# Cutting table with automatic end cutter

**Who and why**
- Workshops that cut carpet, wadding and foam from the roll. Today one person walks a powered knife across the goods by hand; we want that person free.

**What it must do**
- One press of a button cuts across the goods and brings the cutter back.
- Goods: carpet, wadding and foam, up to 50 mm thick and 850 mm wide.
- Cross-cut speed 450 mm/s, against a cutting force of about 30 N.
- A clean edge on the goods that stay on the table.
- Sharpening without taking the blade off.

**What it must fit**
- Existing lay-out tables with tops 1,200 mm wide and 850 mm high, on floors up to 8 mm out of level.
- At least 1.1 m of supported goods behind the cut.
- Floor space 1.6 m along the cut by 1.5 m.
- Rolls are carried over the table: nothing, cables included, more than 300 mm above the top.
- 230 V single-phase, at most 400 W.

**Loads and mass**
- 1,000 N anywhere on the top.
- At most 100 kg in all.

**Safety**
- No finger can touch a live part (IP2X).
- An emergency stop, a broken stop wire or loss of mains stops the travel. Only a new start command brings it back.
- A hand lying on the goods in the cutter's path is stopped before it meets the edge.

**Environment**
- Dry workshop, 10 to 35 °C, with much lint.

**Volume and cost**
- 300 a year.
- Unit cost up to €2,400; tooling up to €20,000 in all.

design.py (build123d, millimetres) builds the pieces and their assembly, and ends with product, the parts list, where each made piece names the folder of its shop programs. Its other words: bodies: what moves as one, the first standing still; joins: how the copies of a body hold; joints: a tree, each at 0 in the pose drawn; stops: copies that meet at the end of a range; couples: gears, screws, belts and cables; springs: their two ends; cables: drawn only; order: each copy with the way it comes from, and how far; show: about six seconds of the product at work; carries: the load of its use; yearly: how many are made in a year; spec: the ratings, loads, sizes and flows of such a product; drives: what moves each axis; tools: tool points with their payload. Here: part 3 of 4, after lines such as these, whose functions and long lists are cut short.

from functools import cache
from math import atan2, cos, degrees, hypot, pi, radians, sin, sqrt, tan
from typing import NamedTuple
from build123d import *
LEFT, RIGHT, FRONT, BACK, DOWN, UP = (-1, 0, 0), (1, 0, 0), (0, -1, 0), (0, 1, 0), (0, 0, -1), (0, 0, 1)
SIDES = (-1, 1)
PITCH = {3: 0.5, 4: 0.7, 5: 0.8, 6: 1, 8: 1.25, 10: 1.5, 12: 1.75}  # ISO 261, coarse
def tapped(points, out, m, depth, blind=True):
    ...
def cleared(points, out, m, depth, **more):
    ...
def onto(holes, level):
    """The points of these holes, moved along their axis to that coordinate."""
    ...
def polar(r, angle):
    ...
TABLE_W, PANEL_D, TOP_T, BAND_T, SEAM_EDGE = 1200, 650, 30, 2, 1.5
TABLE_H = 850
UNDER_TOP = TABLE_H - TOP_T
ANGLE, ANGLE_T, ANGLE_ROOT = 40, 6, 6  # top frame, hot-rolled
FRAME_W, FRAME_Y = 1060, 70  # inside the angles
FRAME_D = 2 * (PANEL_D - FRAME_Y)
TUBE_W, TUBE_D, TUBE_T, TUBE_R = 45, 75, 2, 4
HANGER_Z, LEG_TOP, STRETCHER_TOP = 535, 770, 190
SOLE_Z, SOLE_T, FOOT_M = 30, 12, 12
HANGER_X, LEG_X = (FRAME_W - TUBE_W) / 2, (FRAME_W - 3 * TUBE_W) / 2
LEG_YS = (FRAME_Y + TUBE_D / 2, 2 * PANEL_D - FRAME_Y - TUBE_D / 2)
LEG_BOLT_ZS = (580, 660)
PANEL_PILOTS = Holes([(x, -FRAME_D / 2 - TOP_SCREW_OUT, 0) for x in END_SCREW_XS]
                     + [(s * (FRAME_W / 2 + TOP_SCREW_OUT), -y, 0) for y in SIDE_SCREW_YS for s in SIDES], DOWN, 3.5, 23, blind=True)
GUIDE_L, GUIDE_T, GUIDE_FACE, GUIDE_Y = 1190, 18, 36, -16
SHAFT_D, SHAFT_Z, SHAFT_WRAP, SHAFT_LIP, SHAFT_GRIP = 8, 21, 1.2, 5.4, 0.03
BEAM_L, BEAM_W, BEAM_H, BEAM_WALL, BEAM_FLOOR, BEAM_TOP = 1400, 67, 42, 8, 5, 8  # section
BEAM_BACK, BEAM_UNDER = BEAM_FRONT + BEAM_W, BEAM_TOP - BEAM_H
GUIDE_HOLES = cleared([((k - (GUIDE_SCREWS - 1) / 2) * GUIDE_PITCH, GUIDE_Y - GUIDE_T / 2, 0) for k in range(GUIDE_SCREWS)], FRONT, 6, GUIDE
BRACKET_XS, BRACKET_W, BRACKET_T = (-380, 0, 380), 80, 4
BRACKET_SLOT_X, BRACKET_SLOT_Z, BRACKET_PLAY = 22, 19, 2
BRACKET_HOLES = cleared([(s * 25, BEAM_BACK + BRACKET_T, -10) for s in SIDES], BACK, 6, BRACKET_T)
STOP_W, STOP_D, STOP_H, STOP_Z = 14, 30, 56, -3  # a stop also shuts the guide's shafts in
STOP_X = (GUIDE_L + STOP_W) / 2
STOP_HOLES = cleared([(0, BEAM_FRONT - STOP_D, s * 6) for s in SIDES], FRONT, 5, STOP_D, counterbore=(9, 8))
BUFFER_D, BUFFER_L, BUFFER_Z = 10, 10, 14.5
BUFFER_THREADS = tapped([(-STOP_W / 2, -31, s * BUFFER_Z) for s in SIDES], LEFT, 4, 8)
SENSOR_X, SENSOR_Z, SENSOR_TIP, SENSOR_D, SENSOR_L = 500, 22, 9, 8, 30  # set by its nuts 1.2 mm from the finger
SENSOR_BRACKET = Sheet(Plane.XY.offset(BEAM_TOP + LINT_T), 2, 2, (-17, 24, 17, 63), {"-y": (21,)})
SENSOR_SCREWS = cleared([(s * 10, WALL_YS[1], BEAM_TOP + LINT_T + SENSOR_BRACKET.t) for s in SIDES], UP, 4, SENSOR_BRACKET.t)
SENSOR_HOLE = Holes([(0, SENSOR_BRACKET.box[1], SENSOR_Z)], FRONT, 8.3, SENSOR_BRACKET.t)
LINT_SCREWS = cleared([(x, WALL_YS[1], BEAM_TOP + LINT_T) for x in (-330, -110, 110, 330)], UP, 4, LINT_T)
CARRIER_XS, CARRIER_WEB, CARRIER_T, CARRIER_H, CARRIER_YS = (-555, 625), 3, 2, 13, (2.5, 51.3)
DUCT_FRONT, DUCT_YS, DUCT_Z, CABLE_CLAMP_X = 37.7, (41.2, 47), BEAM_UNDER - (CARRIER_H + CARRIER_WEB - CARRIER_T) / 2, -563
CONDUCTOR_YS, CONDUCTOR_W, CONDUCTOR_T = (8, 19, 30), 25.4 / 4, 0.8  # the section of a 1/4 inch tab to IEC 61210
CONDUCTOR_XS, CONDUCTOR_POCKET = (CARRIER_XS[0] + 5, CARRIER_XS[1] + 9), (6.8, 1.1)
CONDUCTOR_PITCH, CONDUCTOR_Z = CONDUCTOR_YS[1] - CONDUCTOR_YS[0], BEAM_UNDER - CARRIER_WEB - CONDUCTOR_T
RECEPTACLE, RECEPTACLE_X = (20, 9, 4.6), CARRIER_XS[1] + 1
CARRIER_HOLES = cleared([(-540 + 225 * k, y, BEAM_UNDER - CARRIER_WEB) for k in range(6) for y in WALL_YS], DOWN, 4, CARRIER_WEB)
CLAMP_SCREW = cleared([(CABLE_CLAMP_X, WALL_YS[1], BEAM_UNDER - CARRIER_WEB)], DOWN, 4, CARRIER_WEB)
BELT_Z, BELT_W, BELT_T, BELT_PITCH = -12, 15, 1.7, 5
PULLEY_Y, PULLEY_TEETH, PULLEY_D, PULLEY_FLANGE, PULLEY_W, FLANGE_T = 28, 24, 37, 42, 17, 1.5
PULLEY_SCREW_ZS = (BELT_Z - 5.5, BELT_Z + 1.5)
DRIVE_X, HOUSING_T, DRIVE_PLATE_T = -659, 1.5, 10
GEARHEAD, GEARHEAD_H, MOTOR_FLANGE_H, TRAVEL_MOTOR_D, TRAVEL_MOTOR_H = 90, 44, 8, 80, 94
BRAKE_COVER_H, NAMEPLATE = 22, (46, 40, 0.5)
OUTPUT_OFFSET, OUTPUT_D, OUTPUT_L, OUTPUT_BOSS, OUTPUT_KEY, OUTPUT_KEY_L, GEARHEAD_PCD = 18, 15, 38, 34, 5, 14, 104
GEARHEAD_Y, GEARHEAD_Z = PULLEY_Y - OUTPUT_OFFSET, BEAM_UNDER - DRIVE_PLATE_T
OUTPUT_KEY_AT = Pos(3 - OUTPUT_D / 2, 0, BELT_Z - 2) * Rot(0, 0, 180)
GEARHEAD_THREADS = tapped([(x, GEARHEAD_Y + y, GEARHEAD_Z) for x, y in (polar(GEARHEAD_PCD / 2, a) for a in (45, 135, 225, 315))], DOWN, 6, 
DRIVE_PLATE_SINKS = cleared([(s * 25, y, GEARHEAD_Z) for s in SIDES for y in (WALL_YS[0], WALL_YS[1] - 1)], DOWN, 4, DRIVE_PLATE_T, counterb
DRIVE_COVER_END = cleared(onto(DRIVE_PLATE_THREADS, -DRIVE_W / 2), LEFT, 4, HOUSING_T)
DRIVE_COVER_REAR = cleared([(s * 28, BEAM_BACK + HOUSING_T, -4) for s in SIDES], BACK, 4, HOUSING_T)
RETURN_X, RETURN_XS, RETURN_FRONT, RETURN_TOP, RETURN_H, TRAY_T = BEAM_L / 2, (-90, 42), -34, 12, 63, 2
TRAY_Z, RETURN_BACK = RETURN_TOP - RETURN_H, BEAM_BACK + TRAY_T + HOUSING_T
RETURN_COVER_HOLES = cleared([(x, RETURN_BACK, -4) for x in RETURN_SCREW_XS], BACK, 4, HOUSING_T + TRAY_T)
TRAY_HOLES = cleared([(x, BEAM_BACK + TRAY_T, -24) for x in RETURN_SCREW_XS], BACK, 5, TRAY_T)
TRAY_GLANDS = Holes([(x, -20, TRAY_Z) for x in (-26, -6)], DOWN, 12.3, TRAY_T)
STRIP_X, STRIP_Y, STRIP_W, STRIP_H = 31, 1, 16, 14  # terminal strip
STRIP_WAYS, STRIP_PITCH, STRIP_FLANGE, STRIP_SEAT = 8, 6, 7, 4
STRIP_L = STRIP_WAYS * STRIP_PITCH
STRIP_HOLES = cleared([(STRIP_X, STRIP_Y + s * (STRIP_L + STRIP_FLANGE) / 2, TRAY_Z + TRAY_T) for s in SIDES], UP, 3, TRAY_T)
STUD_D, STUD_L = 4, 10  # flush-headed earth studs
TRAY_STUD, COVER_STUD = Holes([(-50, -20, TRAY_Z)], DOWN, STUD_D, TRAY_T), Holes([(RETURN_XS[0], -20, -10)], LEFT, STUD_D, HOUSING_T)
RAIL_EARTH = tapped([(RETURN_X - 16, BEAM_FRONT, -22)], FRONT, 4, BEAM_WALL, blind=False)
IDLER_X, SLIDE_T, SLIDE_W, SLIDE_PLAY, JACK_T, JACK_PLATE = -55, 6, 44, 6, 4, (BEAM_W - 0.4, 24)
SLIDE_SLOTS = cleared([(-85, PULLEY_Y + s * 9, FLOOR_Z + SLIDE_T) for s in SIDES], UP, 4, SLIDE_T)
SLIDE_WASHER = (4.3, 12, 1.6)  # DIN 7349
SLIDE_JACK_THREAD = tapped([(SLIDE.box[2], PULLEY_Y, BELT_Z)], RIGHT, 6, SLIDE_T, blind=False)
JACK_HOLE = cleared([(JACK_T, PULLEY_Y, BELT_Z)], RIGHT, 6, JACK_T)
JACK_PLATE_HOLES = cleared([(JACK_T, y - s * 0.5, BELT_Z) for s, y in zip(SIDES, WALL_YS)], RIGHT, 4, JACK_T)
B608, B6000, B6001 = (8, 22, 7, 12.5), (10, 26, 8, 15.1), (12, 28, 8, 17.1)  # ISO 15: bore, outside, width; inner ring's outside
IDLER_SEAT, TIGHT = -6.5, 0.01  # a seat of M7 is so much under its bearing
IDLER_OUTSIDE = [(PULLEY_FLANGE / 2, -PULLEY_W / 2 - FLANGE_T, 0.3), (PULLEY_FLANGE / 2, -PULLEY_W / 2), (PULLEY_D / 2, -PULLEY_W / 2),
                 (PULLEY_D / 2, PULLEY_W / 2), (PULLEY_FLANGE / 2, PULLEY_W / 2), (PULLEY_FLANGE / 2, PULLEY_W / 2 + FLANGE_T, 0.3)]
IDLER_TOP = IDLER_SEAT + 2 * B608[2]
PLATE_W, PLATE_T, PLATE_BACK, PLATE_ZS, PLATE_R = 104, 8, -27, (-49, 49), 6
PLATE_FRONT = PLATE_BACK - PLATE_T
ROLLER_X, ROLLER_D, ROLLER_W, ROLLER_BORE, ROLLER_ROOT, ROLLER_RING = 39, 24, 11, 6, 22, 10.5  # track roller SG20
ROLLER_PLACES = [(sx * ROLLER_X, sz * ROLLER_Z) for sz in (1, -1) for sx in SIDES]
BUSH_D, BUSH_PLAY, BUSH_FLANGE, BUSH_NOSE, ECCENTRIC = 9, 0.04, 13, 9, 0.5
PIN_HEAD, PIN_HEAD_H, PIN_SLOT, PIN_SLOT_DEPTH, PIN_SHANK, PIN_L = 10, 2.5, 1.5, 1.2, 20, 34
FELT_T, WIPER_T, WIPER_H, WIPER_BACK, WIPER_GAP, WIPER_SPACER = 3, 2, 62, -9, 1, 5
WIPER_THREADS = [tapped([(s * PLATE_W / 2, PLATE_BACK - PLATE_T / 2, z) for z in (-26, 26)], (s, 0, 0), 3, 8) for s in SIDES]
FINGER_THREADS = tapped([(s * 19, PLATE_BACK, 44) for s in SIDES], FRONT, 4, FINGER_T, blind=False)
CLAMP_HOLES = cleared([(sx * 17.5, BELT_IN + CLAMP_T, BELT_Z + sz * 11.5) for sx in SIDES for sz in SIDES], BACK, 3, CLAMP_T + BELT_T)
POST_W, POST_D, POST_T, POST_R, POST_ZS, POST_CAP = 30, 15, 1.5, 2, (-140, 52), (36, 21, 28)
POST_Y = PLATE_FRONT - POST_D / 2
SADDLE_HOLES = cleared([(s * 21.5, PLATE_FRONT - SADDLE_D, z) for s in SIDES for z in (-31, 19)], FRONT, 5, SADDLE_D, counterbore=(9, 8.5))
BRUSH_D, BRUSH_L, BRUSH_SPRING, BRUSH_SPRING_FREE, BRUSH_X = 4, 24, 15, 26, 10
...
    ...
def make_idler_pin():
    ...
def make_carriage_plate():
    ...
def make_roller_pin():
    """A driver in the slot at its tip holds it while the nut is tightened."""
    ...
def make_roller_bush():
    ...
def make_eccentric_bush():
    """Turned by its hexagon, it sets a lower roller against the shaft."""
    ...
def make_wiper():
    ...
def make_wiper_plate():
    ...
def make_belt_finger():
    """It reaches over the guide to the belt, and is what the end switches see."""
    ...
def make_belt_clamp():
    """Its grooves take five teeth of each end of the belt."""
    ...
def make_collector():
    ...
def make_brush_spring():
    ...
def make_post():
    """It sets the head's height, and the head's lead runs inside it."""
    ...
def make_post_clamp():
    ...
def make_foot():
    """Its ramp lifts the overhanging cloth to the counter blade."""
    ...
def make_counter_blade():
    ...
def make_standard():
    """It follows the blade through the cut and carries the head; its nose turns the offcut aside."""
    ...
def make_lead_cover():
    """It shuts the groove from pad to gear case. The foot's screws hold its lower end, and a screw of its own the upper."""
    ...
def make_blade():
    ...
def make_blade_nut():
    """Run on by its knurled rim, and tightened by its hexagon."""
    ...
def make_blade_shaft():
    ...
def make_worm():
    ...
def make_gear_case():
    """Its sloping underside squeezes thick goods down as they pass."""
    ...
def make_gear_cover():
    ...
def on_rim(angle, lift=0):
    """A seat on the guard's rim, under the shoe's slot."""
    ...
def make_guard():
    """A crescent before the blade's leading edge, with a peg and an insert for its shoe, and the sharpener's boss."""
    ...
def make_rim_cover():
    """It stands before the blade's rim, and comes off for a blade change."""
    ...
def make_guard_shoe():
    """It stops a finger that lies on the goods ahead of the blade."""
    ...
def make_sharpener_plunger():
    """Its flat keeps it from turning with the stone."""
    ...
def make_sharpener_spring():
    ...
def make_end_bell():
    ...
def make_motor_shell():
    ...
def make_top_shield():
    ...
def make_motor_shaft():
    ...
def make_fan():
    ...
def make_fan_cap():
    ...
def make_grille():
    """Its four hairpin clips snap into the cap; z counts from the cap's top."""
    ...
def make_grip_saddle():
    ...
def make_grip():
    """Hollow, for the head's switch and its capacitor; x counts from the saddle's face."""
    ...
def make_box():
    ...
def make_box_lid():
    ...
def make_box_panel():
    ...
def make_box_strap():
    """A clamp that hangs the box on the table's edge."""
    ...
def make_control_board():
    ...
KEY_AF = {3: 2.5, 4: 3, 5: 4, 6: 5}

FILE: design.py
HEX_AF = {3: 5.5, 4: 7, 6: 10, 8: 13, 10: 16, 12: 18}


def hexagon(af, z0, z1, mode=Mode.ADD):
    with BuildSketch(Plane.XY.offset(z0)) as sketch:
        RegularPolygon(af / 2, 6, major_radius=False)
    extrude(sketch.sketch, z1 - z0, mode=mode)


@cache
def cap_screw(m, length):  # ISO 4762
    head = {3: 5.5, 4: 7, 5: 8.5, 6: 10}[m]
    with BuildPart() as screw:
        turn([(m / 2, -length, m / 10), (m / 2, 0), (head / 2, 0), (head / 2, m, m / 10)])
        hexagon(KEY_AF[m], 0.45 * m, m, Mode.SUBTRACT)
    return screw.part


@cache
def button_screw(m, length):  # ISO 7380
    with BuildPart() as screw:
        turn([(m / 2, -length, m / 10), (m / 2, 0), (0.95 * m, 0), (0.95 * m, 0.1 * m), (0.75 * m, 0.38 * m), (0.4 * m, 0.55 * m)])
        hexagon(0.62 * m, 0.15 * m, m, Mode.SUBTRACT)
    return screw.part


@cache
def sunk_screw(m, length):  # ISO 10642
    with BuildPart() as screw:
        turn([(m / 2, -length, m / 10), (m / 2, -0.62 * m), (1.12 * m, 0)])
        hexagon(0.62 * m, -0.44 * m, 0, Mode.SUBTRACT)
    return screw.part


@cache
def hex_bolt(m, length):  # ISO 4017
    with BuildPart() as bolt:
        turn([(m / 2, -length, 0.6), (m / 2, 0)])
        hexagon(HEX_AF[m], 0, {6: 4, 8: 5.3, 10: 6.4}[m])
    return bolt.part


def set_screw(m, length):  # ISO 4026
    with BuildPart() as screw:
        turn([(m / 2, -length, 0.5), (m / 2, 0)])
        hexagon(m / 2, -m / 2, 0, Mode.SUBTRACT)
    return screw.part


def cross_recess(across, top):
    for w, d in ((across, across / 5), (across / 5, across)):
        block((-w / 2, w / 2), (-d / 2, d / 2), (top - across / 2.5, top), Mode.SUBTRACT)


@cache
def pan_screw(d, length, pointed=False):  # ISO 7045, or ISO 7049 if pointed
    with BuildPart() as screw:
        turn([*([(0.3, -length), (d / 2, 0.8 * d - length)] if pointed else [(d / 2, -length, 0.3)]), (d / 2, 0), (2.75, 0), (2.75, 1.2), (1.7, 2.4)])
        cross_recess(3, 2.4)
    return screw.part


def wood_screw(d, length):
    with BuildPart() as screw:
        turn([(0.2, -length), (d / 2, 1.2 * d - length), (d / 2, -d / 2), (d, 0)])
        cross_recess(d, 0)
    return screw.part


@cache
def nut(m, height=None, af=None):  # ISO 4032, unless sizes are given
    with BuildPart() as part:
        hexagon(af or HEX_AF[m], 0, height or {3: 2.4, 4: 3.2, 6: 5.2, 8: 6.8, 10: 8.4}[m])
        Hole(m / 2)
    return part.part


def flange_nut():  # DIN 6926, M6
    with BuildPart() as part:
        turn([(7.1, 0), (7.1, 1.1), (5, 2)])
        hexagon(HEX_AF[6], 0, 6)
        turn([(4.7, 6), (4, 8.5)])
        Hole(3)
    return part.part


@cache
def ring(bore, outside, height, edge=0):
    with BuildPart() as part:
        broken = (edge,) if edge else ()
        turn([(outside / 2, 0, *broken), (outside / 2, height, *broken)], [(bore / 2, 0, *broken), (bore / 2, height, *broken)])
    return part.part


def washer(m):  # ISO 7089
    return ring(*{4: (4.3, 9, 0.8), 5: (5.3, 10, 1), 6: (6.4, 12, 1.6), 10: (10.5, 20, 2)}[m])


def inner_ring(bearing):
    return ring(bearing[0], bearing[3], bearing[2], 0.3)


def outer_ring(bearing):
    return ring(bearing[3] + 0.1, bearing[1], bearing[2], 0.3)


def turned(outside, inside=()):
    with BuildPart() as part:
        turn(outside, inside)
    return part.part


def circlip():
    with BuildPart() as clip:
        add(ring(*CIRCLIP))
        block((-CIRCLIP[1], 0), (-0.6, 0.6), (0, CIRCLIP[2]), Mode.SUBTRACT)
    return clip.part


def cable_clamp():
    with BuildPart() as clamp:
        with BuildSketch(across_x(CABLE_CLAMP_X)):
            with Locations((sum(DUCT_YS) / 2 - 0.7, DUCT_Z)):
                RectangleRounded(14, 2 * (BEAM_UNDER - DUCT_Z), 3)
                SlotOverall(11, 6.2, mode=Mode.SUBTRACT)
            with Locations((DUCT_YS[0], BEAM_UNDER)):
                Rectangle(BEAM_BACK + 1 - DUCT_YS[0], CARRIER_WEB, align=(Align.MIN, Align.MAX))
        extrude(amount=5, both=True)
        drill(CLAMP_SCREW)
    return clamp.part


def cable_bush(d, length):
    """For a hole of d, in which its neck is tight."""
    r, neck = d / 2, d / 2 + 0.04
    shank = [(r - 0.05, -length), (r - 0.05, -5), (neck, -4)] if length > 5 else [(neck, -length)]
    return turned([*shank, (neck, 0), (r + 1, 0), (r + 1, 1)], [(r - 0.7, -length), (r - 0.7, 1)])


def parallel_key(w, length):  # DIN 6885 A; it lies along z, outward along x
    with BuildPart() as key:
        with BuildSketch(Plane((0, 0, 0), UP, RIGHT)):
            SlotOverall(length, w)
        extrude(amount=w)
    return key.part


def clinch_stud():  # its head sinks into the sheet and is left off
    return turned([(STUD_D / 2, -STUD_L, 0.4), (STUD_D / 2, -1), (STUD_D / 2 + 0.04, -1), (STUD_D / 2 + 0.04, 0)])


def gland():  # M12 x 1.5
    with BuildPart() as part:
        turn([(6, -8), (6, 5.5), (8.3, 5.5), (8.3, 17), (6, 22)])
        hexagon(15, 0, 3.5)
        Hole(3.3)
    return part.part


def toggle_switch():
    with BuildPart() as switch:
        block((-5, 5), (-0.4, 0.4), (-SWITCH_DEPTH, -10))
        block((-6.5, 6.5), (-4, 4), (-10, 0))
        turn([(3, 0), (3, 7), (1.35, 7), (1.6, 16, 1)])
    return switch.part


def levelling_foot():
    return turned([(25, 0, 1), (25, 6), (10, 14), (FOOT_M / 2, 14), (FOOT_M / 2, 64, 0.6)])


def track_roller():
    with BuildPart() as roller:
        add(ring(ROLLER_RING + 0.1, ROLLER_D, ROLLER_W, 0.3))
        with Locations((0, 0, ROLLER_W / 2)):
            Torus((ROLLER_ROOT + SHAFT_D) / 2 + 0.1, SHAFT_D / 2 + 0.1, mode=Mode.SUBTRACT)
    return roller.part


def rubber_buffer():
    return turned([(2, -6), (2, 0), (BUFFER_D / 2, 0), (BUFFER_D / 2, BUFFER_L, 1)])


def gearhead_block(z0, z1):
    with BuildSketch(Plane((0, GEARHEAD_Y, z0))) as face:
        RectangleRounded(GEARHEAD, GEARHEAD, 5)
        with PolarLocations(GEARHEAD_PCD / 2, 4, 45):
            Circle(6.5 / 2, mode=Mode.SUBTRACT)
    extrude(face.sketch, z1 - z0)


def gearhead():
    with BuildPart() as case:
        gearhead_block(GEARHEAD_Z - GEARHEAD_H, GEARHEAD_Z)
        with Locations((0, PULLEY_Y, GEARHEAD_Z)):
            rod(OUTPUT_BOSS - 0.1, 0, 7)
            rod(OUTPUT_D + 0.1, -20, 7, Mode.SUBTRACT)
    return case.part


def travel_motor():
    """Its brake sits under a cover at the free end."""
    top, (width, height, t) = GEARHEAD_Z - GEARHEAD_H - MOTOR_FLANGE_H, NAMEPLATE
    seam = BRAKE_COVER_H - TRAVEL_MOTOR_H
    with BuildPart() as motor:
        with Locations((0, GEARHEAD_Y, top + seam + 2)):
            rod(TRAVEL_MOTOR_D + 2 * t, 0, height)
        block((-width / 2, width / 2), (GEARHEAD_Y - GEARHEAD, GEARHEAD_Y), (top - TRAVEL_MOTOR_H, top), Mode.INTERSECT)
        with Locations((0, GEARHEAD_Y, top)):
            rod(TRAVEL_MOTOR_D, -TRAVEL_MOTOR_H, 0)
        fillet(motor.edges().sort_by(Axis.Z)[0], 5)
        with Locations((0, GEARHEAD_Y, top + seam)):
            add(ring(TRAVEL_MOTOR_D - 1.5, TRAVEL_MOTOR_D + 2, 0.8), mode=Mode.SUBTRACT)
        gearhead_block(top, top + MOTOR_FLANGE_H)
    return motor.part


def output_shaft():
    with BuildPart() as shaft:
        turn([(OUTPUT_D / 2, GEARHEAD_Z - 20), (OUTPUT_D / 2, GEARHEAD_Z + OUTPUT_L, 0.5)])
        with Locations(OUTPUT_KEY_AT):
            add(parallel_key(OUTPUT_KEY, OUTPUT_KEY_L), mode=Mode.SUBTRACT)
    return shaft.part


def drive_pulley():
    with BuildPart() as pulley:
        with Locations((0, 0, BELT_Z)):
            add(turned(IDLER_OUTSIDE))
        with BuildSketch(Plane.XY.offset(BELT_Z)):
            with PolarLocations(PULLEY_D / 2, PULLEY_TEETH):
                SlotOverall(4.4, 3.1)
        extrude(amount=PULLEY_W / 2, both=True, mode=Mode.SUBTRACT)
        Hole(OUTPUT_D / 2)
        block((-OUTPUT_D / 2 - 2.3, 0), (-OUTPUT_KEY / 2, OUTPUT_KEY / 2), (BEAM_UNDER, BEAM_TOP), Mode.SUBTRACT)
        drill(tapped([(-PULLEY_D / 2, 0, z) for z in PULLEY_SCREW_ZS], LEFT, 4, PULLEY_D / 2, blind=False))
    return pulley.part


def belt():  # an open length whose ends meet in the clamp; drawn as a loop without teeth
    span = RETURN_X + IDLER_X - DRIVE_X
    with BuildPart() as part:
        with BuildSketch(Plane((DRIVE_X + span / 2, PULLEY_Y, BELT_Z))):
            SlotCenterToCenter(span, PULLEY_D + 2 * BELT_T)
            SlotCenterToCenter(span, PULLEY_D, mode=Mode.SUBTRACT)
        extrude(amount=BELT_W / 2, both=True)
    return part.part


def terminal_strip():
    """Its screws go through a flange at each end, clear of the ways."""
    with BuildPart() as strip:
        Box(STRIP_W, STRIP_L, STRIP_H, align=STANDING)
        with Locations((0, 0, STRIP_H)), GridLocations(0, STRIP_PITCH, 1, STRIP_WAYS - 1):
            Box(STRIP_W, 1, 3, align=HANGING, mode=Mode.SUBTRACT)
        Box(STRIP_W, STRIP_L + 2 * STRIP_FLANGE, STRIP_SEAT, align=STANDING)
        drill(cleared([(0, y - STRIP_Y, STRIP_SEAT) for _, y, _ in STRIP_HOLES.points], UP, 3, STRIP_SEAT))
    return strip.part


def receptacle():  # IEC 61210
    with BuildPart() as part:
        with Locations((RECEPTACLE_X + RECEPTACLE[0] / 2, 0, CONDUCTOR_T / 2)):
            Box(*RECEPTACLE)
        block((RECEPTACLE_X, CONDUCTOR_XS[1]), (-CONDUCTOR_W / 2, CONDUCTOR_W / 2), (TIGHT, CONDUCTOR_T - TIGHT), Mode.SUBTRACT)
    return part.part


def counter_tip():
    with BuildPart() as tip:
        with Locations((COUNTER_END, BLADE_FRONT, COUNTER_TOP)):
            Box(*COUNTER_TIP, align=Align.MAX)
    return tip.part


def wheel_gap(aside):
    """What the worm's thread sweeps out between two teeth, so far aside of the wheel's middle."""
    pitch_r, reach = WHEEL_PITCH_D / 2, WORM_D / 2 + TIP_PLAY
    root, tip = (WORM_OFFSET - sqrt(r ** 2 - aside ** 2) for r in (reach - 0.01, WORM_ROOT / 2))

    def flanks(r):
        angles = []
        for swing in (radians(a) for a in range(-50, 51)):
            across = WORM_OFFSET - r * cos(swing)
            if hypot(across, aside) < reach:
                half = (WORM_LEAD / WORM_STARTS - WORM_GROOVE_TIP + BACKLASH) / 2 - (hypot(across, aside) - WORM_ROOT / 2) * tan(radians(WORM_FLANK))
                along = r * sin(swing) - WORM_LEAD * atan2(aside, across) / 2 / pi
                angles += [degrees(swing - (along + s * half) / pitch_r) for s in SIDES]
        return polar(r, min(angles)), polar(r, max(angles))

    rise, fall = zip(*(flanks(root + (min(tip, WHEEL_D / 2 + TIP_PLAY) - root) * share) for share in (0, 0.15, 0.4, 0.7, 1)))
    with BuildSketch(Plane.XY.offset(WORM_Y + aside)) as gap:
        with BuildLine():
            for side, ends in ((rise, (rise[0], fall[0])), (fall, (rise[-1], fall[-1]))):
                Spline(*side)
                Line(*ends)
        make_face()
    return gap.sketch.face()


def worm_wheel():
    """Throated and hobbed with the worm's own form, so that its teeth bear on a line: 130 MPa at the rated torque."""
    with BuildPart() as gap:
        loft([wheel_gap(share * (WHEEL_W + 0.4)) for share in (-0.5, -0.25, 0, 0.25, 0.5)])
    with BuildPart() as wheel:
        turn(WHEEL_OUTSIDE)
        with Locations((0, 0, WORM_Y)):
            Torus(WORM_OFFSET, WORM_ROOT / 2 + TIP_PLAY, mode=Mode.SUBTRACT)
        with PolarLocations(0, WHEEL_TEETH, 180 / WHEEL_TEETH):
            add(gap.part, mode=Mode.SUBTRACT)
        rod(WHEEL_FIT, 0, CASE_BACK, Mode.SUBTRACT)
        block((0, WHEEL_KEYWAY), (-WHEEL_KEY[0] / 2, WHEEL_KEY[0] / 2), (0, CASE_BACK), Mode.SUBTRACT)
    return wheel.part


def grease_nipple():  # DIN 71412 A, M6
    with BuildPart() as nipple:
        turn([(3, -5.5, 0.5), (3, 3), (2.3, 5.5), (3.25, 7), (3.25, 8), (2, 10)])
        hexagon(7, 0, 3)
    return nipple.part


def head_plug():
    with BuildPart() as plug:
        Box(*HEAD_PLUG, align=STANDING)
    return plug.part


def post_cap():
    with BuildPart() as cap:
        with BuildSketch(Plane((0, POST_Y, POST_ZS[0] - 3))):
            RectangleRounded(*POST_CAP[:2], 4)
        extrude(amount=POST_CAP[2], taper=2)
        with BuildSketch(Plane((0, POST_Y, POST_ZS[0]))):
            RectangleRounded(POST_W, POST_D, POST_R)
        extrude(amount=POST_CAP[2], mode=Mode.SUBTRACT)
    return cap.part


def stator():
    with BuildPart() as part:
        turn([(WINDING_D / 2, STATOR_ZS[0] - WINDING_H, 3), (WINDING_D / 2, STATOR_ZS[0]), (STATOR_D / 2, STATOR_ZS[0]), (STATOR_D / 2, STATOR_ZS[1]),
              (WINDING_D / 2, STATOR_ZS[1]), (WINDING_D / 2, STATOR_ZS[1] + WINDING_H - 1, 3)], [(STATOR_BORE / 2, STATOR_ZS[0] - WINDING_H, 2), (STATOR_BORE / 2, STATOR_ZS[1] + WINDING_H - 1, 2)])
        width, depth = STATOR_GROOVE
        block((STATOR_D / 2 - depth, STATOR_D), (-width / 2, width / 2), STATOR_ZS, Mode.SUBTRACT)
    return part.part


def o_ring(bore, cord):
    with BuildPart() as part:
        Torus((bore + cord) / 2, cord / 2)
    return part.part


def spacer():
    with BuildPart() as part:
        hexagon(5.5, 0, SPACER_H)
        rod(3, -6, 0)
        rod(3, SPACER_H - 10, SPACER_H, Mode.SUBTRACT)
    return part.part


def thumb_screw():  # DIN 464, M3 x 6
    return turned([(1.5, -6, 0.3), (1.5, 0), (3, 0), (3, 5), (6, 5, 0.3), (6, 7.5, 0.3)])


def panel_unit(top):
    """The body of a 16 mm switch or lamp (IEC 60947-5-1), under what shows of it."""
    return turned([(7.5, -32), (7.5, -12), (8, -12), (8, 0), *top])


def start_button():
    with BuildPart() as button:
        add(panel_unit([]))
        Box(18, 18, 6, align=STANDING)
        Box(15, 15, 10, align=STANDING)
    return button.part


def wall_unit(size, place, lugs=()):
    """A case on the box's wall, with lugs for its screws."""
    with BuildPart() as unit:
        block((BOX_T, BOX_T + size[0]), (place[0] - size[1] / 2, place[0] + size[1] / 2), (place[1] - size[2] / 2, place[1] + size[2] / 2))
        for _, y, z in lugs:
            block((BOX_T, BOX_T + LUG_T), (y - 7, y + 7 - 2 * (y > place[0])), (z - 5 - (z > place[1]), z + 5 + (z < place[1])))
        if lugs:
            drill(cleared([(BOX_T + LUG_T, y, z) for _, y, z in lugs], RIGHT, 4, LUG_T))
    return unit.part


def power_supply():
    with BuildPart() as supply:
        add(wall_unit(SUPPLY_SIZE, SUPPLY_AT))
        drill(tapped(onto(SUPPLY_HOLES, BOX_T), LEFT, 3, 6, blind=False))
    return supply.part


def mains_inlet():  # IEC 60320 C14
    (w, d, h), (x, z) = INLET_SIZE, INLET_AT
    with BuildPart() as inlet:
        block((x - w / 2, x + w / 2), (BOX_L / 2 - d, BOX_L / 2), (z - h / 2, z + h / 2))
        block((x - INLET_PITCH / 2 - 4, x + INLET_PITCH / 2 + 4), (BOX_L / 2, BOX_L / 2 + 3), (z - h / 2 - 2, z + h / 2 + 2))
        block((x - 12, x + 12), (BOX_L / 2 - 14, BOX_L / 2 + 3), (z - 4, z + 12), Mode.SUBTRACT)
        for dx, dz in ((-7, 2), (0, 6), (7, 2)):
            block((x + dx - 1, x + dx + 1), (BOX_L / 2 - 14, BOX_L / 2 - 1), (z + dz - 2, z + dz + 2))
        drill(INLET_HOLES._replace(points=onto(INLET_HOLES, BOX_L / 2 + 3), depth=3))
    return inlet.part


def carpet():
    sections = []
    for before, (x, y, drop, heading), after in zip([OFFCUT_PATH[0], *OFFCUT_PATH], OFFCUT_PATH, [*OFFCUT_PATH[1:], OFFCUT_PATH[-1]]):
        across, along = Vector(polar(1, heading)), Vector(after[:3]) - Vector(before[:3])
        along = Vector(RIGHT) if not sections else along - across * along.dot(across)
        along = Vector(along.X, along.Y, along.Z * (drop < 0))
        sections.append(Plane((x, y, drop + CARPET_T / 2), across, along) * Face.make_rect(OFFCUT_W, CARPET_T))
    root_x, root_y = OFFCUT_PATH[0][:2]
    with BuildPart() as part:
        extrude(outline([(CARPET_XS[0], root_y - OFFCUT_W / 2), (root_x, root_y - OFFCUT_W / 2), OFFCUT_PATH[2][:2], (CARPET_PARTS_X, BLADE_BACK),
                         (CARPET_XS[1], BLADE_BACK), (CARPET_XS[1], CARPET_D), (CARPET_XS[0], CARPET_D)]), CARPET_T)
        loft(sections, ruled=True)
    return part.part


def copies(piece, places, group=Location()):
    return [group * place * piece for place in places]


# ======== Assembly
TABLE_MIDDLE = Pos(0, PANEL_D, UNDER_TOP)
BOTH_ENDS = [TABLE_MIDDLE * Rot(0, 0, angle) for angle in (0, 180)]
CORNERS = [(s, y) for y in LEG_YS for s in SIDES]
LEG_BOLT_AXES = [at((s * FRAME_W / 2, y, z), (s, 0, 0)) for s, y in CORNERS for z in LEG_BOLT_ZS]
BRACKET_BOLT_AXES = [at((x0 + s * BRACKET_SLOT_X, BEAM_BACK, BRACKET_SLOT_Z), FRONT) for x0 in BRACKET_XS for s in SIDES]
STOPS = [RAIL * Pos(s * STOP_X, 0, STOP_Z) * Rot(0, 90 - s * 90, 0) for s in SIDES]
SENSORS = [RAIL * Pos(s * SENSOR_X, 0, 0) for s in SIDES]
ROLLERS = [CARRIAGE * Pos(x, 0, z) * Rot(-90, 0, 0) for x, z in ROLLER_PLACES]
PULLEY = DRIVE * Pos(0, PULLEY_Y, 0)
STRAPS = [CONTROL * Pos(0, s * STRAP_Y, 0) for s in SIDES]
BOARD = CONTROL * Plane((BOARD_X, *BOARD_AT), BACK, RIGHT).location
SHARPENER, MODE_SWITCH = HEAD * SHARPENER_AXIS, CONTROL * seats(MODE_HOLE, -BOX_T)[0]
GRIP_CAPACITOR = GRIP * CAN_AT
HEAD_SWITCH, MAIN_SWITCH = GRIP * at((GRIP_SWITCH[0], 0, GRIP_SWITCH[1]), DOWN), CONTROL * Pos(*MAIN_AT, -BOX_T) * Rot(0, 0, 90)


def up(z):
    return Pos(0, 0, z)


def under(z):
    return Pos(0, 0, z) * Rot(180, 0, 0)


def stud_nuts(*studs):
    """Two nuts on each stud, one against the other."""
    return [seats(stud)[0] * under(-stud.depth - lift) for stud in studs for lift in (0, 3.2)]


if __name__ == "__main__":
    assembly = Compound(children=[
        *copies(make_table_panel(), BOTH_ENDS),  # Table panel
        *copies(make_end_band(), [end * Pos(0, BAND_T / 2 - PANEL_D, TOP_T / 2) for end in BOTH_ENDS]),  # End band
        *copies(make_side_band(), [end * Pos(s * (TABLE_W - BAND_T) / 2, (BAND_T - PANEL_D) / 2, TOP_T / 2) * Rot(0, 0, 90) for end in BOTH_ENDS for s in SIDES]),  # Side band
        *copies(make_end_rail(), [end * Pos(0, -FRAME_D / 2, 0) * Rot(180, 0, 0) for end in BOTH_ENDS]),  # End rail
        *copies(make_side_rail(), [end * Rot(0, 0, 90) * Pos(0, -FRAME_W / 2, 0) * Rot(180, 0, 0) for end in BOTH_ENDS]),  # Side rail
        TABLE_MIDDLE * up(-TUBE_W / 2) * make_bearer(),  # Bearer-1
        *copies(make_hanger(), [Pos(s * HANGER_X, y, 0) for s, y in CORNERS]),  # Hanger
        *copies(make_leg(), [Pos(s * LEG_X, y, 0) for s, y in CORNERS]),  # Leg
        *copies(make_stretcher(), [Pos(0, y, STRETCHER_TOP - TUBE_W / 2) for y in LEG_YS]),  # Stretcher
        *copies(make_sole_plate(), [Pos(s * LEG_X, y, SOLE_Z) for s, y in CORNERS]),  # Sole plate
        *copies(make_leg_sleeve(), [axis * up(z) for z in (0, -TUBE_W) for axis in LEG_BOLT_AXES]),  # Leg sleeve
        *copies(levelling_foot(), [Pos(s * LEG_X, y, 0) for s, y in CORNERS]),  # Levelling foot
        *copies(nut(FOOT_M, 6), [Pos(s * LEG_X, y, SOLE_Z - 6) for s, y in CORNERS]),  # Foot nut
        *copies(hex_bolt(10, 110), [axis * up(2) for axis in LEG_BOLT_AXES]),  # Leg bolt
        *copies(washer(10), [*LEG_BOLT_AXES, *(axis * under(-2 * TUBE_W) for axis in LEG_BOLT_AXES)]),  # Leg washer
        *copies(nut(10), [axis * under(-2 * TUBE_W - 2) for axis in LEG_BOLT_AXES]),  # Leg nut
        *copies(wood_screw(5, 25), [end * seat for end in BOTH_ENDS for seat in seats(PANEL_PILOTS, ANGLE_T)]),  # Panel screw

        *copies(make_rail_bracket(), [Pos(x, 0, 0) for x in BRACKET_XS], RAIL),  # Rail bracket
        *copies(hex_bolt(6, 20), [axis * up(1.6) for axis in BRACKET_BOLT_AXES], RAIL),  # Bracket bolt

        *copies(washer(6), BRACKET_BOLT_AXES, RAIL),  # Bracket washer
        *copies(nut(6), [axis * under(-BRACKET_T - ANGLE_T) for axis in BRACKET_BOLT_AXES], RAIL),  # Bracket nut
        *copies(cap_screw(6, 12), [Pos(x, 0, 0) * seat for x in BRACKET_XS for seat in seats(BRACKET_HOLES)], RAIL),  # Beam screw
        RAIL * make_beam(),  # Beam-1
        RAIL * make_guide(),  # Guide-1
        *copies(make_guide_shaft(), [Pos(0, GUIDE_Y, s * SHAFT_Z) for s in (1, -1)], RAIL),  # Guide shaft
        *copies(cap_screw(6, 20), seats(GUIDE_HOLES, -GUIDE_HOLES.counterbore[1]), RAIL),  # Guide screw
        RAIL * make_conductor_carrier(),  # Conductor carrier-1
        *copies(make_conductor(), [Pos(0, y, CONDUCTOR_Z) for y in CONDUCTOR_YS], RAIL),  # Conductor
        RAIL * make_carrier_cap(),  # Carrier cap-1
        *copies(receptacle(), [Pos(0, y, CONDUCTOR_Z) for y in CONDUCTOR_YS], RAIL),  # Feed receptacle
        RAIL * cable_clamp(),  # Cable clamp-1
        *copies(button_screw(4, 10), seats(CARRIER_HOLES) + seats(CLAMP_SCREW), RAIL),  # Carrier screw
        RAIL * make_lint_cover(),  # Lint cover-1
        *copies(button_screw(4, 8), seats(LINT_SCREWS), RAIL),  # Lint cover screw
        *copies(make_end_stop(), STOPS),  # End stop
        *copies(cap_screw(5, 30), [stop * seat for stop in STOPS for seat in seats(STOP_HOLES, -STOP_HOLES.counterbore[1])]),  # Stop screw
        *copies(rubber_buffer(), [stop * seat for stop in STOPS for seat in seats(BUFFER_THREADS)]),  # Buffer
        *copies(make_sensor_bracket(), SENSORS),  # Switch bracket
        *copies(button_screw(4, 10), [place * seat for place in SENSORS for seat in seats(SENSOR_SCREWS)]),  # Switch bracket screw
        *copies(turned([(SENSOR_D / 2, 0, 0.4), (SENSOR_D / 2, SENSOR_L, 0.4)]), [place * at((0, SENSOR_TIP, SENSOR_Z), BACK) for place in SENSORS]),  # End switch
        *copies(nut(SENSOR_D, 3, 11), [place * seats(SENSOR_HOLE, lift)[0] for place in SENSORS for lift in (0, -SENSOR_BRACKET.t - 3)]),  # End switch nut

        DRIVE * make_drive_plate(),  # Drive plate-1
        *copies(cap_screw(4, 16), seats(DRIVE_PLATE_SINKS, -DRIVE_PLATE_SINKS.counterbore[1]), DRIVE),  # Drive plate screw
        DRIVE * gearhead(),  # Gearhead-1
        DRIVE * travel_motor(),  # Travel motor-1
        PULLEY * output_shaft(),  # Gearhead shaft-1
        *copies(cap_screw(6, 60), seats(GEARHEAD_THREADS, GEARHEAD_H + MOTOR_FLANGE_H), DRIVE),  # Gearmotor screw
        PULLEY * OUTPUT_KEY_AT * parallel_key(OUTPUT_KEY, OUTPUT_KEY_L),  # Pulley key-1
        PULLEY * drive_pulley(),  # Drive pulley-1
        *copies(set_screw(4, 6), [at((-OUTPUT_D / 2 - 8, 0, z), LEFT) for z in PULLEY_SCREW_ZS], PULLEY),  # Pulley screw
        DRIVE * make_drive_cover(),  # Drive cover-1
        *copies(button_screw(4, 8), seats(DRIVE_COVER_END) + seats(DRIVE_COVER_REAR), DRIVE),  # Drive cover screw
        RAIL * belt(),  # Belt-1

        RETURN * make_tension_slide(),  # Tension slide-1
        *copies(ring(*SLIDE_WASHER), seats(SLIDE_SLOTS), RETURN),  # Slide washer
        *copies(cap_screw(4, 12), seats(SLIDE_SLOTS, SLIDE_WASHER[2]), RETURN),  # Slide screw
        IDLER * make_idler_pin(),  # Idler pin-1
        IDLER * make_idler(),  # Idler-1
        *copies(inner_ring(B608), [up(IDLER_SEAT), up(IDLER_SEAT + B608[2])], IDLER),  # Idler bearing inner
        *copies(outer_ring(B608), [up(IDLER_SEAT), up(IDLER_SEAT + B608[2])], IDLER),  # Idler bearing outer
        IDLER * up(IDLER_TOP) * washer(5),  # Idler washer-1
        IDLER * up(IDLER_TOP + 1) * button_screw(5, 25),  # Idler screw-1
        RETURN * make_jack_plate(),  # Jack plate-1
        *copies(cap_screw(4, 12), seats(JACK_PLATE_HOLES), RETURN),  # Jack plate screw
        RETURN * seats(JACK_HOLE)[0] * hex_bolt(6, 30),  # Jack screw-1
        RETURN * seats(SLIDE_JACK_THREAD)[0] * nut(6),  # Jack nut-1
        RETURN * make_return_tray(),  # Return tray-1
        *copies(button_screw(5, 10), seats(TRAY_HOLES), RETURN),  # Tray screw
        RETURN * Pos(STRIP_X, STRIP_Y, TRAY_Z + TRAY_T) * terminal_strip(),  # Terminal strip-1
        *copies(pan_screw(3, 10), seats(STRIP_HOLES, STRIP_SEAT), RETURN),  # Strip screw
        *copies(nut(3), [seat * under(-TRAY_T) for seat in seats(STRIP_HOLES)], RETURN),  # Strip nut
        RAIL * seats(RAIL_EARTH)[0] * button_screw(4, 8),  # Rail earth screw-1
        *copies(gland(), seats(TRAY_GLANDS), RETURN),  # Tray gland
        *copies(nut(12, 4, 15), [seat * under(-TRAY_T) for seat in seats(TRAY_GLANDS)], RETURN),  # Tray gland nut
        RETURN * make_return_cover(),  # Return cover-1
        *copies(button_screw(4, 10), seats(RETURN_COVER_HOLES), RETURN),  # Return cover screw
        *copies(clinch_stud(), seats(TRAY_STUD) + seats(COVER_STUD), RETURN),  # Housing stud
        *copies(nut(4), stud_nuts(TRAY_STUD, COVER_STUD), RETURN),  # Housing stud nut

        CARRIAGE * make_carriage_plate(),  # Carriage plate-1
        *copies(make_roller_bush(), [axis * up(PLATE_BACK) for axis in ROLLERS[:2]]),  # Roller bush
        *copies(make_eccentric_bush(), [axis * Pos(ECCENTRIC, 0, PLATE_BACK) for axis in ROLLERS[2:]]),  # Eccentric bush
        *copies(ring(ROLLER_BORE, ROLLER_RING, ROLLER_W, 0.3), [axis * up(GUIDE_Y - ROLLER_W / 2) for axis in ROLLERS]),  # Roller inner
        *copies(track_roller(), [axis * up(GUIDE_Y - ROLLER_W / 2) for axis in ROLLERS]),  # Roller
        *copies(make_roller_pin(), [axis * up(GUIDE_Y + ROLLER_W / 2) for axis in ROLLERS]),  # Roller pin
        *copies(flange_nut(), [axis * under(PLATE_FRONT) for axis in ROLLERS]),  # Roller nut
        *copies(make_wiper(), [across_x(x).location for x in (-PLATE_W / 2 - FELT_T, PLATE_W / 2)], CARRIAGE),  # Wiper
        *copies(ring(3.2, WIPER_SPACER, FELT_T), [seat for holes in WIPER_THREADS for seat in seats(holes)], CARRIAGE),  # Wiper spacer
        *copies(make_wiper_plate(), [across_x(x).location for x in (-PLATE_W / 2 - FELT_T - WIPER_T, PLATE_W / 2 + FELT_T)], CARRIAGE),  # Wiper plate
        *copies(button_screw(3, 12), [seat for holes in WIPER_THREADS for seat in seats(holes, FELT_T + WIPER_T)], CARRIAGE),  # Wiper screw
        CARRIAGE * make_belt_finger(),  # Belt finger-1
        *copies(cap_screw(4, 12), seats(FINGER_THREADS, PLATE_T), CARRIAGE),  # Finger screw
        CARRIAGE * make_belt_clamp(),  # Belt clamp-1
        *copies(cap_screw(3, 10), seats(CLAMP_HOLES), CARRIAGE),  # Belt clamp screw
        CARRIAGE * make_collector(),  # Collector-1
        *copies(cap_screw(4, 45), seats(COLLECTOR_SCREWS), CARRIAGE),  # Collector screw
        *copies(make_brush_spring(), seats(PIGTAIL_HOLES), CARRIAGE),  # Brush spring
        *copies(turned([(BRUSH_D / 2, 0), (BRUSH_D / 2, BRUSH_L, 0.5)]), seats(PIGTAIL_HOLES, BRUSH_SPRING), CARRIAGE),  # Brush
        CARRIAGE * make_post(),  # Post-1
        CARRIAGE * seats(POST_LEAD_HOLE)[0] * under(-POST_T) * cable_bush(POST_LEAD_HOLE.d, POST_T),  # Post bush-1
        CARRIAGE * Pos(*HEAD_PLUG_AT) * head_plug(),  # Head plug-1
        CARRIAGE * post_cap(),  # Post cap-1
        CARRIAGE * make_post_clamp(),  # Post clamp-1
        *copies(cap_screw(5, 20), seats(SADDLE_HOLES, -SADDLE_HOLES.counterbore[1]), CARRIAGE),  # Post clamp screw
        *copies(button_screw(4, 12), seats(POST_SCREWS), CARRIAGE),  # Post screw

        KNIFE * make_foot(),  # Foot-1
        KNIFE * make_counter_blade(),  # Counter blade-1
        KNIFE * counter_tip(),  # Counter tip-1
        *copies(button_screw(3, 6), seats(COUNTER_THREADS, COUNTER_T), KNIFE),  # Counter blade screw
        KNIFE * make_standard(),  # Standard-1
        KNIFE * make_lead_cover(),  # Lead cover-1
        KNIFE * seats(LEAD_COVER_THREAD, LEAD_COVER_T)[0] * button_screw(3, 6),  # Lead cover screw-1
        *copies(cap_screw(5, 20), seats(STANDARD_FOOT_HOLES, LEAD_COVER_T), KNIFE),  # Foot screw
        *copies(sunk_screw(4, 16), seats(STANDARD_SINKS), KNIFE),  # Standard screw
        HEAD * make_gear_case(),  # Gear case-1
        HEAD * seats(NIPPLE_THREAD)[0] * grease_nipple(),  # Grease nipple-1
        SPINDLE * up(STANDARD_BACK) * ring(*SEAL, 0.3),  # Shaft seal-1
        *copies(inner_ring(B6000), [up(FRONT_BEARING_Y), up(REAR_BEARING_Y)], SPINDLE),  # Spindle bearing inner
        *copies(outer_ring(B6000), [up(FRONT_BEARING_Y), up(REAR_BEARING_Y)], SPINDLE),  # Spindle bearing outer
        SPINDLE * make_blade_shaft(),  # Blade shaft-1
        SPINDLE * Pos(B6000[0] / 2 - KEY_SUNK * WHEEL_KEY[0], 0, WORM_Y) * parallel_key(*WHEEL_KEY),  # Wheel key-1
        SPINDLE * worm_wheel(),  # Worm wheel-1
        SPINDLE * up(CIRCLIP_Y) * circlip(),  # Circlip-1
        SPINDLE * make_gear_cover(),  # Gear cover-1
        SPINDLE * up(GEAR_COVER_RING[2]) * o_ring(*GEAR_COVER_RING[:2]),  # Cover ring-1
        *copies(cap_screw(3, 10), seats(GEAR_COVER_HOLES), SPINDLE),  # Gear cover screw
        SPINDLE * up(BLADE_FRONT) * make_blade(),  # Blade-1
        SPINDLE * under(BLADE_FRONT) * make_blade_nut(),  # Blade nut-1
        HEAD * make_guard(),  # Guard-1
        *copies(sunk_screw(4, 12), seats(GUARD_SINKS)[:2], HEAD),  # Guard screw
        HEAD * on_rim(SHOE_SCREW_ANGLE) * turned([(2, -5), (2, 0)], [(1.5, -5), (1.5, 0)]),  # Shoe insert-1
        HEAD * make_guard_shoe(),  # Guard shoe-1
        HEAD * on_rim(SHOE_SCREW_ANGLE, SHOE_T) * thumb_screw(),  # Shoe screw-1
        *copies(turned([(2, -5), (2, 0)], [(1.5, -5), (1.5, 0)]), seats(RIM_COVER_SEATS), HEAD),  # Rim cover insert
        HEAD * make_rim_cover(),  # Rim cover-1
        *copies(button_screw(3, 6), seats(RIM_COVER_HOLES), HEAD),  # Rim cover screw
        SHARPENER * make_sharpener_plunger(),  # Sharpener plunger-1
        SHARPENER * up(SHARPENER_SEAT) * make_sharpener_spring(),  # Sharpener spring-1
        SHARPENER * up(SHARPENER_STROKE) * ring(STONE_HUB[1] + 0.1, STONE_D, STONE_T),  # Stone-1
        SHARPENER * under(STONE_FLOOR) * ring(*STONE_HUB),  # Stone hub-1
        SHARPENER * under(STONE_FLOOR - STONE_HUB[2]) * button_screw(3, 8),  # Stone screw-1

        MOTOR * make_worm(),  # Worm-1
        MOTOR * seats(WORM_PIN_HOLE, -WORM_HUB)[0] * turned([(1.5, 0, 0.3), (1.5, WORM_HUB, 0.3)]),  # Worm pin-1
        MOTOR * make_motor_shaft(),  # Motor shaft-1
        MOTOR * up(THRUST_Z) * inner_ring(B6001),  # Thrust bearing inner-1
        MOTOR * up(THRUST_Z) * outer_ring(B6001),  # Thrust bearing outer-1
        MOTOR * make_end_bell(),  # End bell-1
        MOTOR * seats(BELL_HOLES[1])[0] * cable_bush(BELL_LEAD_HOLE, BELL_FLOOR - CASE_TOP),  # Bell bush-1
        *copies(cap_screw(4, 16), seats(BELL_HOLES[0]), MOTOR),  # End bell screw
        MOTOR * seats(BELL_EARTH)[0] * washer(4),  # Motor earth washer-1
        MOTOR * seats(BELL_EARTH, 0.8)[0] * button_screw(4, 6),  # Motor earth screw-1
        MOTOR * up(STATOR_ZS[0]) * ring(ROTOR_BORE, ROTOR_D, STATOR_ZS[1] - STATOR_ZS[0], 0.4),  # Rotor-1
        MOTOR * stator(),  # Stator-1
        MOTOR * make_motor_shell(),  # Motor shell-1
        MOTOR * up(TOP_BEARING_Z) * inner_ring(B608),  # Top bearing inner-1
        MOTOR * up(TOP_BEARING_Z) * outer_ring(B608),  # Top bearing outer-1
        MOTOR * up(TOP_BEARING_Z - 1) * ring(8.2, 12, 1),  # Preload washer-1
        MOTOR * make_top_shield(),  # Top shield-1
        *copies(button_screw(4, 12), seats(BELL_SINKS, -BELL_SINKS.counterbore[1]), MOTOR),  # Shell screw
        *copies(sunk_screw(3, 10), [seats(holes)[0] for holes in SHELL_SINKS], MOTOR),  # Shield screw
        MOTOR * make_fan(),  # Fan-1
        MOTOR * up(ROTOR_END + 0.2) * ring(3.2, 9, 0.8),  # Fan washer-1
        MOTOR * up(ROTOR_END + 1) * pan_screw(3, 8),  # Fan screw-1
        *copies(spacer(), seats(SPACER_THREADS), MOTOR),  # Cap spacer
        MOTOR * make_fan_cap(),  # Fan cap-1
        *copies(pan_screw(3, 8), seats(CAP_HOLES), MOTOR),  # Cap screw
        MOTOR * up(CAP_UNDER + CAP_T) * Rot(0, 0, 45) * make_grille(),  # Grille-1
        MOTOR * make_grip_saddle(),  # Grip saddle-1
        *copies(button_screw(4, 8), [seats(holes)[0] for holes in GRIP_SADDLE_HOLES], MOTOR),  # Saddle screw
        GRIP * at((0, 0, 0), RIGHT) * cable_bush(GRIP_LEAD_HOLE, GRIP_X - STATOR_D / 2),  # Grip bush-1
        GRIP * make_grip(),  # Grip-1
        *copies(turned([(2.5, -6), (2.5, 0)], [(2, -6), (2, 0)]), [at(p, LEFT) for p in GRIP_SCREWS], MOTOR),  # Grip insert
        *copies(cap_screw(4, 10), seats(GRIP_SADDLE_BORES[0], -GRIP_SADDLE_BORES[0].counterbore[1]), MOTOR),  # Grip screw
        HEAD_SWITCH * toggle_switch(),  # Head switch-1
        GRIP_CAPACITOR * turned([(CAN_D / 2, 0, 1), (CAN_D / 2, CAN_L, 1)]),  # Head capacitor-1

        CONTROL * make_box(),  # Box-1
        CONTROL * make_box_panel(),  # Box panel-1
        CONTROL * make_box_lid(),  # Box lid-1
        *copies(pan_screw(2.9, 6.5, True), seats(BOX_PANEL_HOLES), CONTROL),  # Box panel screw
        *copies(pan_screw(2.9, 6.5, True), [seat for holes in (LID_FACE_HOLES, *LID_END_HOLES) for seat in seats(holes)], CONTROL),  # Box lid screw
        *copies(make_box_strap(), STRAPS),  # Box strap
        *copies(button_screw(4, 12), [strap * seat for strap in STRAPS for seat in seats(STRAP_HOLES)]),  # Strap screw
        *copies(nut(4), [seat * under(-BOX_T) for seat in seats(BOX_STRAP_HOLES)], CONTROL),  # Strap nut
        *copies(turned([(KNOB_M / 2, -KNOB_L), (KNOB_M / 2, 0), (8, 0, 1), (8, 9, 2)]), [strap * Pos(KNOB_X, 0, 0) * under(-TOP_T - PAD_FLOOR - KNOB_L) for strap in STRAPS]),  # Clamp knob
        *copies(turned([(PAD_D / 2 - 2, -PAD_H), (PAD_D / 2, -2), (PAD_D / 2, 0)], [(KNOB_M / 2 - 0.04, -PAD_H), (KNOB_M / 2 - 0.04, -PAD_FLOOR), (0, -PAD_FLOOR)]), [strap * Pos(KNOB_X, 0, -TOP_T) for strap in STRAPS]),  # Clamp pad
        *copies(ring(3, 4.2, BOARD_X), [seat * under(0) for seat in seats(STANDOFF_HOLES)], CONTROL),  # Board standoff
        BOARD * make_control_board(),  # Control board-1
        *copies(pan_screw(3, 6), seats(BOARD_HOLES), BOARD),  # Board screw
        CONTROL * power_supply(),  # Power supply-1
        *copies(pan_screw(3, 5), seats(SUPPLY_HOLES), CONTROL),  # Supply screw
        CONTROL * wall_unit(CONTACTOR_SIZE, CONTACTOR_AT, INSIDE_HOLES.points[:2]),  # Contactor-1
        CONTROL * wall_unit(CAPACITOR_SIZE, CAPACITOR_AT, INSIDE_HOLES.points[2:]),  # Travel capacitor-1
        *copies(button_screw(4, 8), seats(INSIDE_HOLES), CONTROL),  # Lug screw
        *copies(nut(4), [seat * under(-BOX_T - LUG_T) for seat in seats(INSIDE_HOLES)], CONTROL),  # Lug nut
        CONTROL * seats(EARTH_HOLE)[0] * button_screw(4, 12),  # Earth stud-1
        *copies(nut(4), [seats(EARTH_HOLE)[0] * under(-BOX_T - lift) for lift in (0, 3.2)], CONTROL),  # Earth nut
        CONTROL * seats(PANEL_STUD)[0] * clinch_stud(),  # Panel stud-1
        CONTROL * seats(LID_STUD)[0] * clinch_stud(),  # Lid stud-1
        *copies(nut(4), stud_nuts(PANEL_STUD, LID_STUD), CONTROL),  # Box stud nut
        CONTROL * mains_inlet(),  # Mains inlet-1
        *copies(pan_screw(3, 8), seats(INLET_HOLES, 3), CONTROL),  # Inlet screw
        *copies(nut(3), [seat * under(-BOX_T) for seat in seats(INLET_HOLES)], CONTROL),  # Inlet nut
        *copies(gland(), seats(BOX_GLANDS), CONTROL),  # Box gland
        *copies(nut(12, 4, 15), [seat * under(-BOX_T) for seat in seats(BOX_GLANDS)], CONTROL),  # Box gland nut
        CONTROL * Pos(*START_AT, 0) * start_button(),  # Start button-1
        CONTROL * Pos(*STOP_AT, 0) * panel_unit([(9, 0), (9, 2), (6.5, 2), (6, 5), (3, 7)]),  # Stop button-1
        CONTROL * Pos(*EMERGENCY_AT, 0) * panel_unit([(9.5, 0), (9.5, 9, 1)]),  # Emergency stop-1
        CONTROL * Pos(*EMERGENCY_AT, 0) * turned([(6, 9), (6, 13), (12, 13, 0.5), (12, 19), (7, 22)]),  # Emergency stop head-1
        CONTROL * Pos(*LAMP_AT, 0) * panel_unit([(9, 0), (9, 2), (7, 2), (6.5, 5), (3, 7)]),  # Lamp-1
        *copies(nut(16, 3, 19), [Pos(*p, 0) * under(-BOX_T) for p in (START_AT, STOP_AT, EMERGENCY_AT, LAMP_AT)], CONTROL),  # Button nut
        MAIN_SWITCH * toggle_switch(),  # Main switch-1
        MODE_SWITCH * toggle_switch(),  # Mode switch-1
        *copies(nut(6, 2, 8), [HEAD_SWITCH * up(GRIP_SWITCH_PAD), MAIN_SWITCH * up(BOX_T), MODE_SWITCH * up(BOX_T)]),  # Switch nut

        up(TABLE_H) * carpet(),  # Carpet-1
    ])


# ======== Product
def named(piece, count=1, first=1):
    return [f"{piece}-{k}" for k in range(first, first + count)]


def world(group, *point):
    return list((group * Pos(*point)).position)


def way(group, direction):
    return list(Vector(world(group, *direction)) - group.position)

def made(piece, material, finish, **more):
    return {piece: {"folder": piece.lower().replace(" ", "_"), "material": material, "finish": finish, **more}}


def bought(name, *pieces, **more):
    return {piece: {"bought": name, **more} for piece in pieces}


def thread(d, pitch, start, end, male=False):
    return {"male": male, "d": d, "pitch": pitch, "from": list(start), "to": list(end)}


def axial(d, pitch, z0, z1, male=False):
    return thread(d, pitch, (0, 0, z0), (0, 0, z1), male)


STEEL, SHEET, TURNING, ALLOY, EXTRUDED, STAINLESS = "mild steel S235", "steel DC01", "free-cutting steel 11SMnPb30", "aluminium 6061-T6", "aluminium 6063-T6", "stainless steel 304"
BLUE, GREEN, IVORY, BRIGHT, ZINC, BLACK = "#3f74b0 paint", "#3f7043 paint", "#f1f0cf plastic", "#e4e9e8 paint", "zinc steel", "black plastic"
GEARMOTOR = "geared motor 6:1, reversible, with power-off electromagnetic brake 0.5 N m, 230 V 60 W, frame 90"
BLADE_MOTOR = "frameless capacitor motor 230 V 150 W, 2 poles, 76 x 50, with thermal cut-out"
STONE = "emery wheel 16 x 3.5 on a sealed ball bearing, bore 3"
EMERGENCY = "latching emergency stop 16 mm, NC, 250 V 3 A"
PANEL_THREAD = [axial(16, 1, 0, -12, True)]
PIECES = {
    **made("Table panel", "plywood", "#6d4b42 plastic"),
    **made("End band", "PVC", IVORY), **made("Side band", "PVC", IVORY),
    **made("End rail", STEEL, BLUE), **made("Side rail", STEEL, BLUE), **made("Bearer", STEEL, BLUE), **made("Hanger", STEEL, BLUE),
    **made("Leg", STEEL, BLUE), **made("Stretcher", STEEL, BLUE), **made("Sole plate", STEEL, BLUE), **made("Leg sleeve", STEEL, BLUE),
    **made("Rail bracket", STEEL, ZINC), **made("Beam", EXTRUDED, "aluminium"), **made("Guide", EXTRUDED, "aluminium"),
    **made("Guide shaft", "hardened shaft steel", "chrome"),
    **made("Conductor carrier", "PVC", "#c5cec6 plastic"), **made("Carrier cap", "PVC", "#c5cec6 plastic"), **made("Conductor", "copper", "copper"), **made("Lint cover", "PVC", BLACK),
    **made("End stop", ALLOY, "#1f3a26 paint"), **made("Switch bracket", SHEET, "blackened steel"),
    **made("Drive plate", ALLOY, "aluminium"), **made("Drive cover", SHEET, GREEN), **made("Return cover", SHEET, GREEN), **made("Return tray", SHEET, GREEN),
    **made("Tension slide", STEEL, ZINC), **made("Jack plate", STEEL, ZINC), **made("Idler", ALLOY, "aluminium"), **made("Idler pin", TURNING, "blackened steel"),
    **made("Carriage plate", ALLOY, "aluminium"), **made("Roller pin", "steel C45", "blackened steel", threads=[axial(6, PITCH[6], -PIN_L, -PIN_SHANK - 2, True)]),
    **made("Roller bush", TURNING, "blackened steel"), **made("Eccentric bush", TURNING, "blackened steel"),
    **made("Wiper", "felt", "#d8d8d0 felt"), **made("Wiper plate", STAINLESS, "stainless steel"),
    **made("Belt finger", STEEL, "blackened steel"), **made("Belt clamp", ALLOY, "aluminium"),
    **made("Collector", "phenolic laminate", BLACK), **made("Brush spring", STAINLESS, "stainless steel"),
    **made("Post", STEEL, "black paint"), **made("Post clamp", ALLOY, "#45484c paint"), **made("Foot", ALLOY, "black paint"),
    **made("Counter blade", "spring steel", "steel", flexible=True), **made("Standard", "alloy steel 42CrMo4", "chrome"), **made("Lead cover", STAINLESS, "stainless steel"),
    **made("Blade", "tool steel O1", "steel"),
    **made("Blade nut", "stainless steel 303", "stainless steel", threads=[axial(NUT_M, NUT_PITCH, NUT_INSIDE[2][1], NUT_H)]),
    **made("Blade shaft", "alloy steel 42CrMo4", "steel", threads=[axial(NUT_M, NUT_PITCH, SPINDLE_NOSE, SPINDLE_PILOT - 2, True)]),
    **made("Worm", "case-hardening steel 16MnCr5", "steel"),
    **made("Gear case", ALLOY, "aluminium"), **made("Gear cover", ALLOY, "aluminium"), **made("Guard", "PA12", "#2c3340 plastic"),
    **made("Guard shoe", SHEET, "blackened steel"), **made("Rim cover", SHEET, "blackened steel"), **made("Sharpener plunger", "stainless steel 303", "stainless steel"), **made("Sharpener spring", STAINLESS, "stainless steel"),
    **made("End bell", ALLOY, "aluminium"), **made("Motor shell", ALLOY, "#b4d4b4 paint"), **made("Top shield", ALLOY, "aluminium"),
    **made("Motor shaft", "steel C45", "steel"), **made("Fan", "PA12", BLACK), **made("Fan cap", "aluminium 3003-H14", BRIGHT), **made("Grille", "PA12", "#33403f plastic"),
    **made("Grip saddle", EXTRUDED, "aluminium"), **made("Grip", "PA12", "#22222c plastic"),
    **made("Box", SHEET, BLUE), **made("Box lid", SHEET, BLUE), **made("Box panel", SHEET, BRIGHT), **made("Box strap", STEEL, ZINC),
    **made("Control board", "FR4", "green"),

    **bought("ISO4762 M3x10", "Belt clamp screw", "Gear cover screw"), **bought("ISO4762 M4x10", "Grip screw"),
    **bought("ISO4762 M4x12", "Slide screw", "Jack plate screw", "Finger screw"), **bought("ISO4762 M4x16", "Drive plate screw", "End bell screw"),
    **bought("ISO4762 M4x45", "Collector screw"),
    **bought("ISO4762 M5x20", "Post clamp screw", "Foot screw"), **bought("ISO4762 M5x30", "Stop screw"),
    **bought("ISO4762 M6x12", "Beam screw"), **bought("ISO4762 M6x20", "Guide screw", finish="blackened steel"), **bought("ISO4762 M6x60", "Gearmotor screw"),
    **bought("ISO7380 M3x6", "Counter blade screw", "Lead cover screw", "Rim cover screw"), **bought("ISO7380 M3x8", "Stone screw"), **bought("ISO7380 M3x12", "Wiper screw"),
    **bought("ISO7380 M4x8", "Lint cover screw", "Drive cover screw", "Lug screw", "Saddle screw", "Rail earth screw"), **bought("ISO7380 M4x6", "Motor earth screw"),
    **bought("ISO7380 M4x10", "Carrier screw", "Switch bracket screw", "Return cover screw"), **bought("ISO7380 M4x12", "Post screw", "Strap screw", "Earth stud", "Shell screw"),
    **bought("ISO7380 M5x10", "Tray screw"), **bought("ISO7380 M5x25", "Idler screw"),
    **bought("ISO10642 M3x10", "Shield screw"), **bought("ISO10642 M4x12", "Guard screw"), **bought("ISO10642 M4x16", "Standard screw"),
    **bought("ISO7045 M3x5", "Supply screw"), **bought("ISO7045 M3x6", "Board screw"), **bought("ISO7045 M3x8", "Fan screw", "Cap screw", "Inlet screw"), **bought("ISO7045 M3x10", "Strip screw"),
    **bought("ISO4017 M6x30", "Jack screw"), **bought("ISO4017 M6x20", "Bracket bolt"), **bought("ISO4017 M10x110", "Leg bolt", finish="blackened steel"),
    **bought("ISO4026 M4x6", "Pulley screw"), **bought("WOOD 5x25", "Panel screw"), **bought("TAPPING 2.9x6.5", "Box panel screw", "Box lid screw"), **bought("ISO2338 3x14", "Worm pin"),
    **bought("ISO4032 M3", "Inlet nut", "Strip nut"), **bought("ISO4032 M4", "Strap nut", "Lug nut", "Earth nut", "Housing stud nut", "Box stud nut"), **bought("ISO4032 M6", "Jack nut", "Bracket nut"),
    **bought("ISO4032 M10", "Leg nut", finish="blackened steel"), **bought("ISO4035 M12", "Foot nut"),
    **bought("flange lock nut DIN 6926 M6", "Roller nut", finish="blackened steel", material=STEEL, threads=[axial(6, PITCH[6], 0, 8.5)]),
    **bought("ISO7089 M4", "Motor earth washer"), **bought("ISO7089 M5", "Idler washer"), **bought("ISO7089 M6", "Bracket washer"), **bought("ISO7089 M10", "Leg washer", finish="blackened steel"),
    **bought("wide washer DIN 9021 M3", "Fan washer", finish=ZINC, material=STEEL), **bought("circlip DIN 471 10 x 1", "Circlip", finish="blackened steel", material="spring steel", flexible=True),
    **bought("heavy washer DIN 7349 M4", "Slide washer", finish=ZINC, material=STEEL),
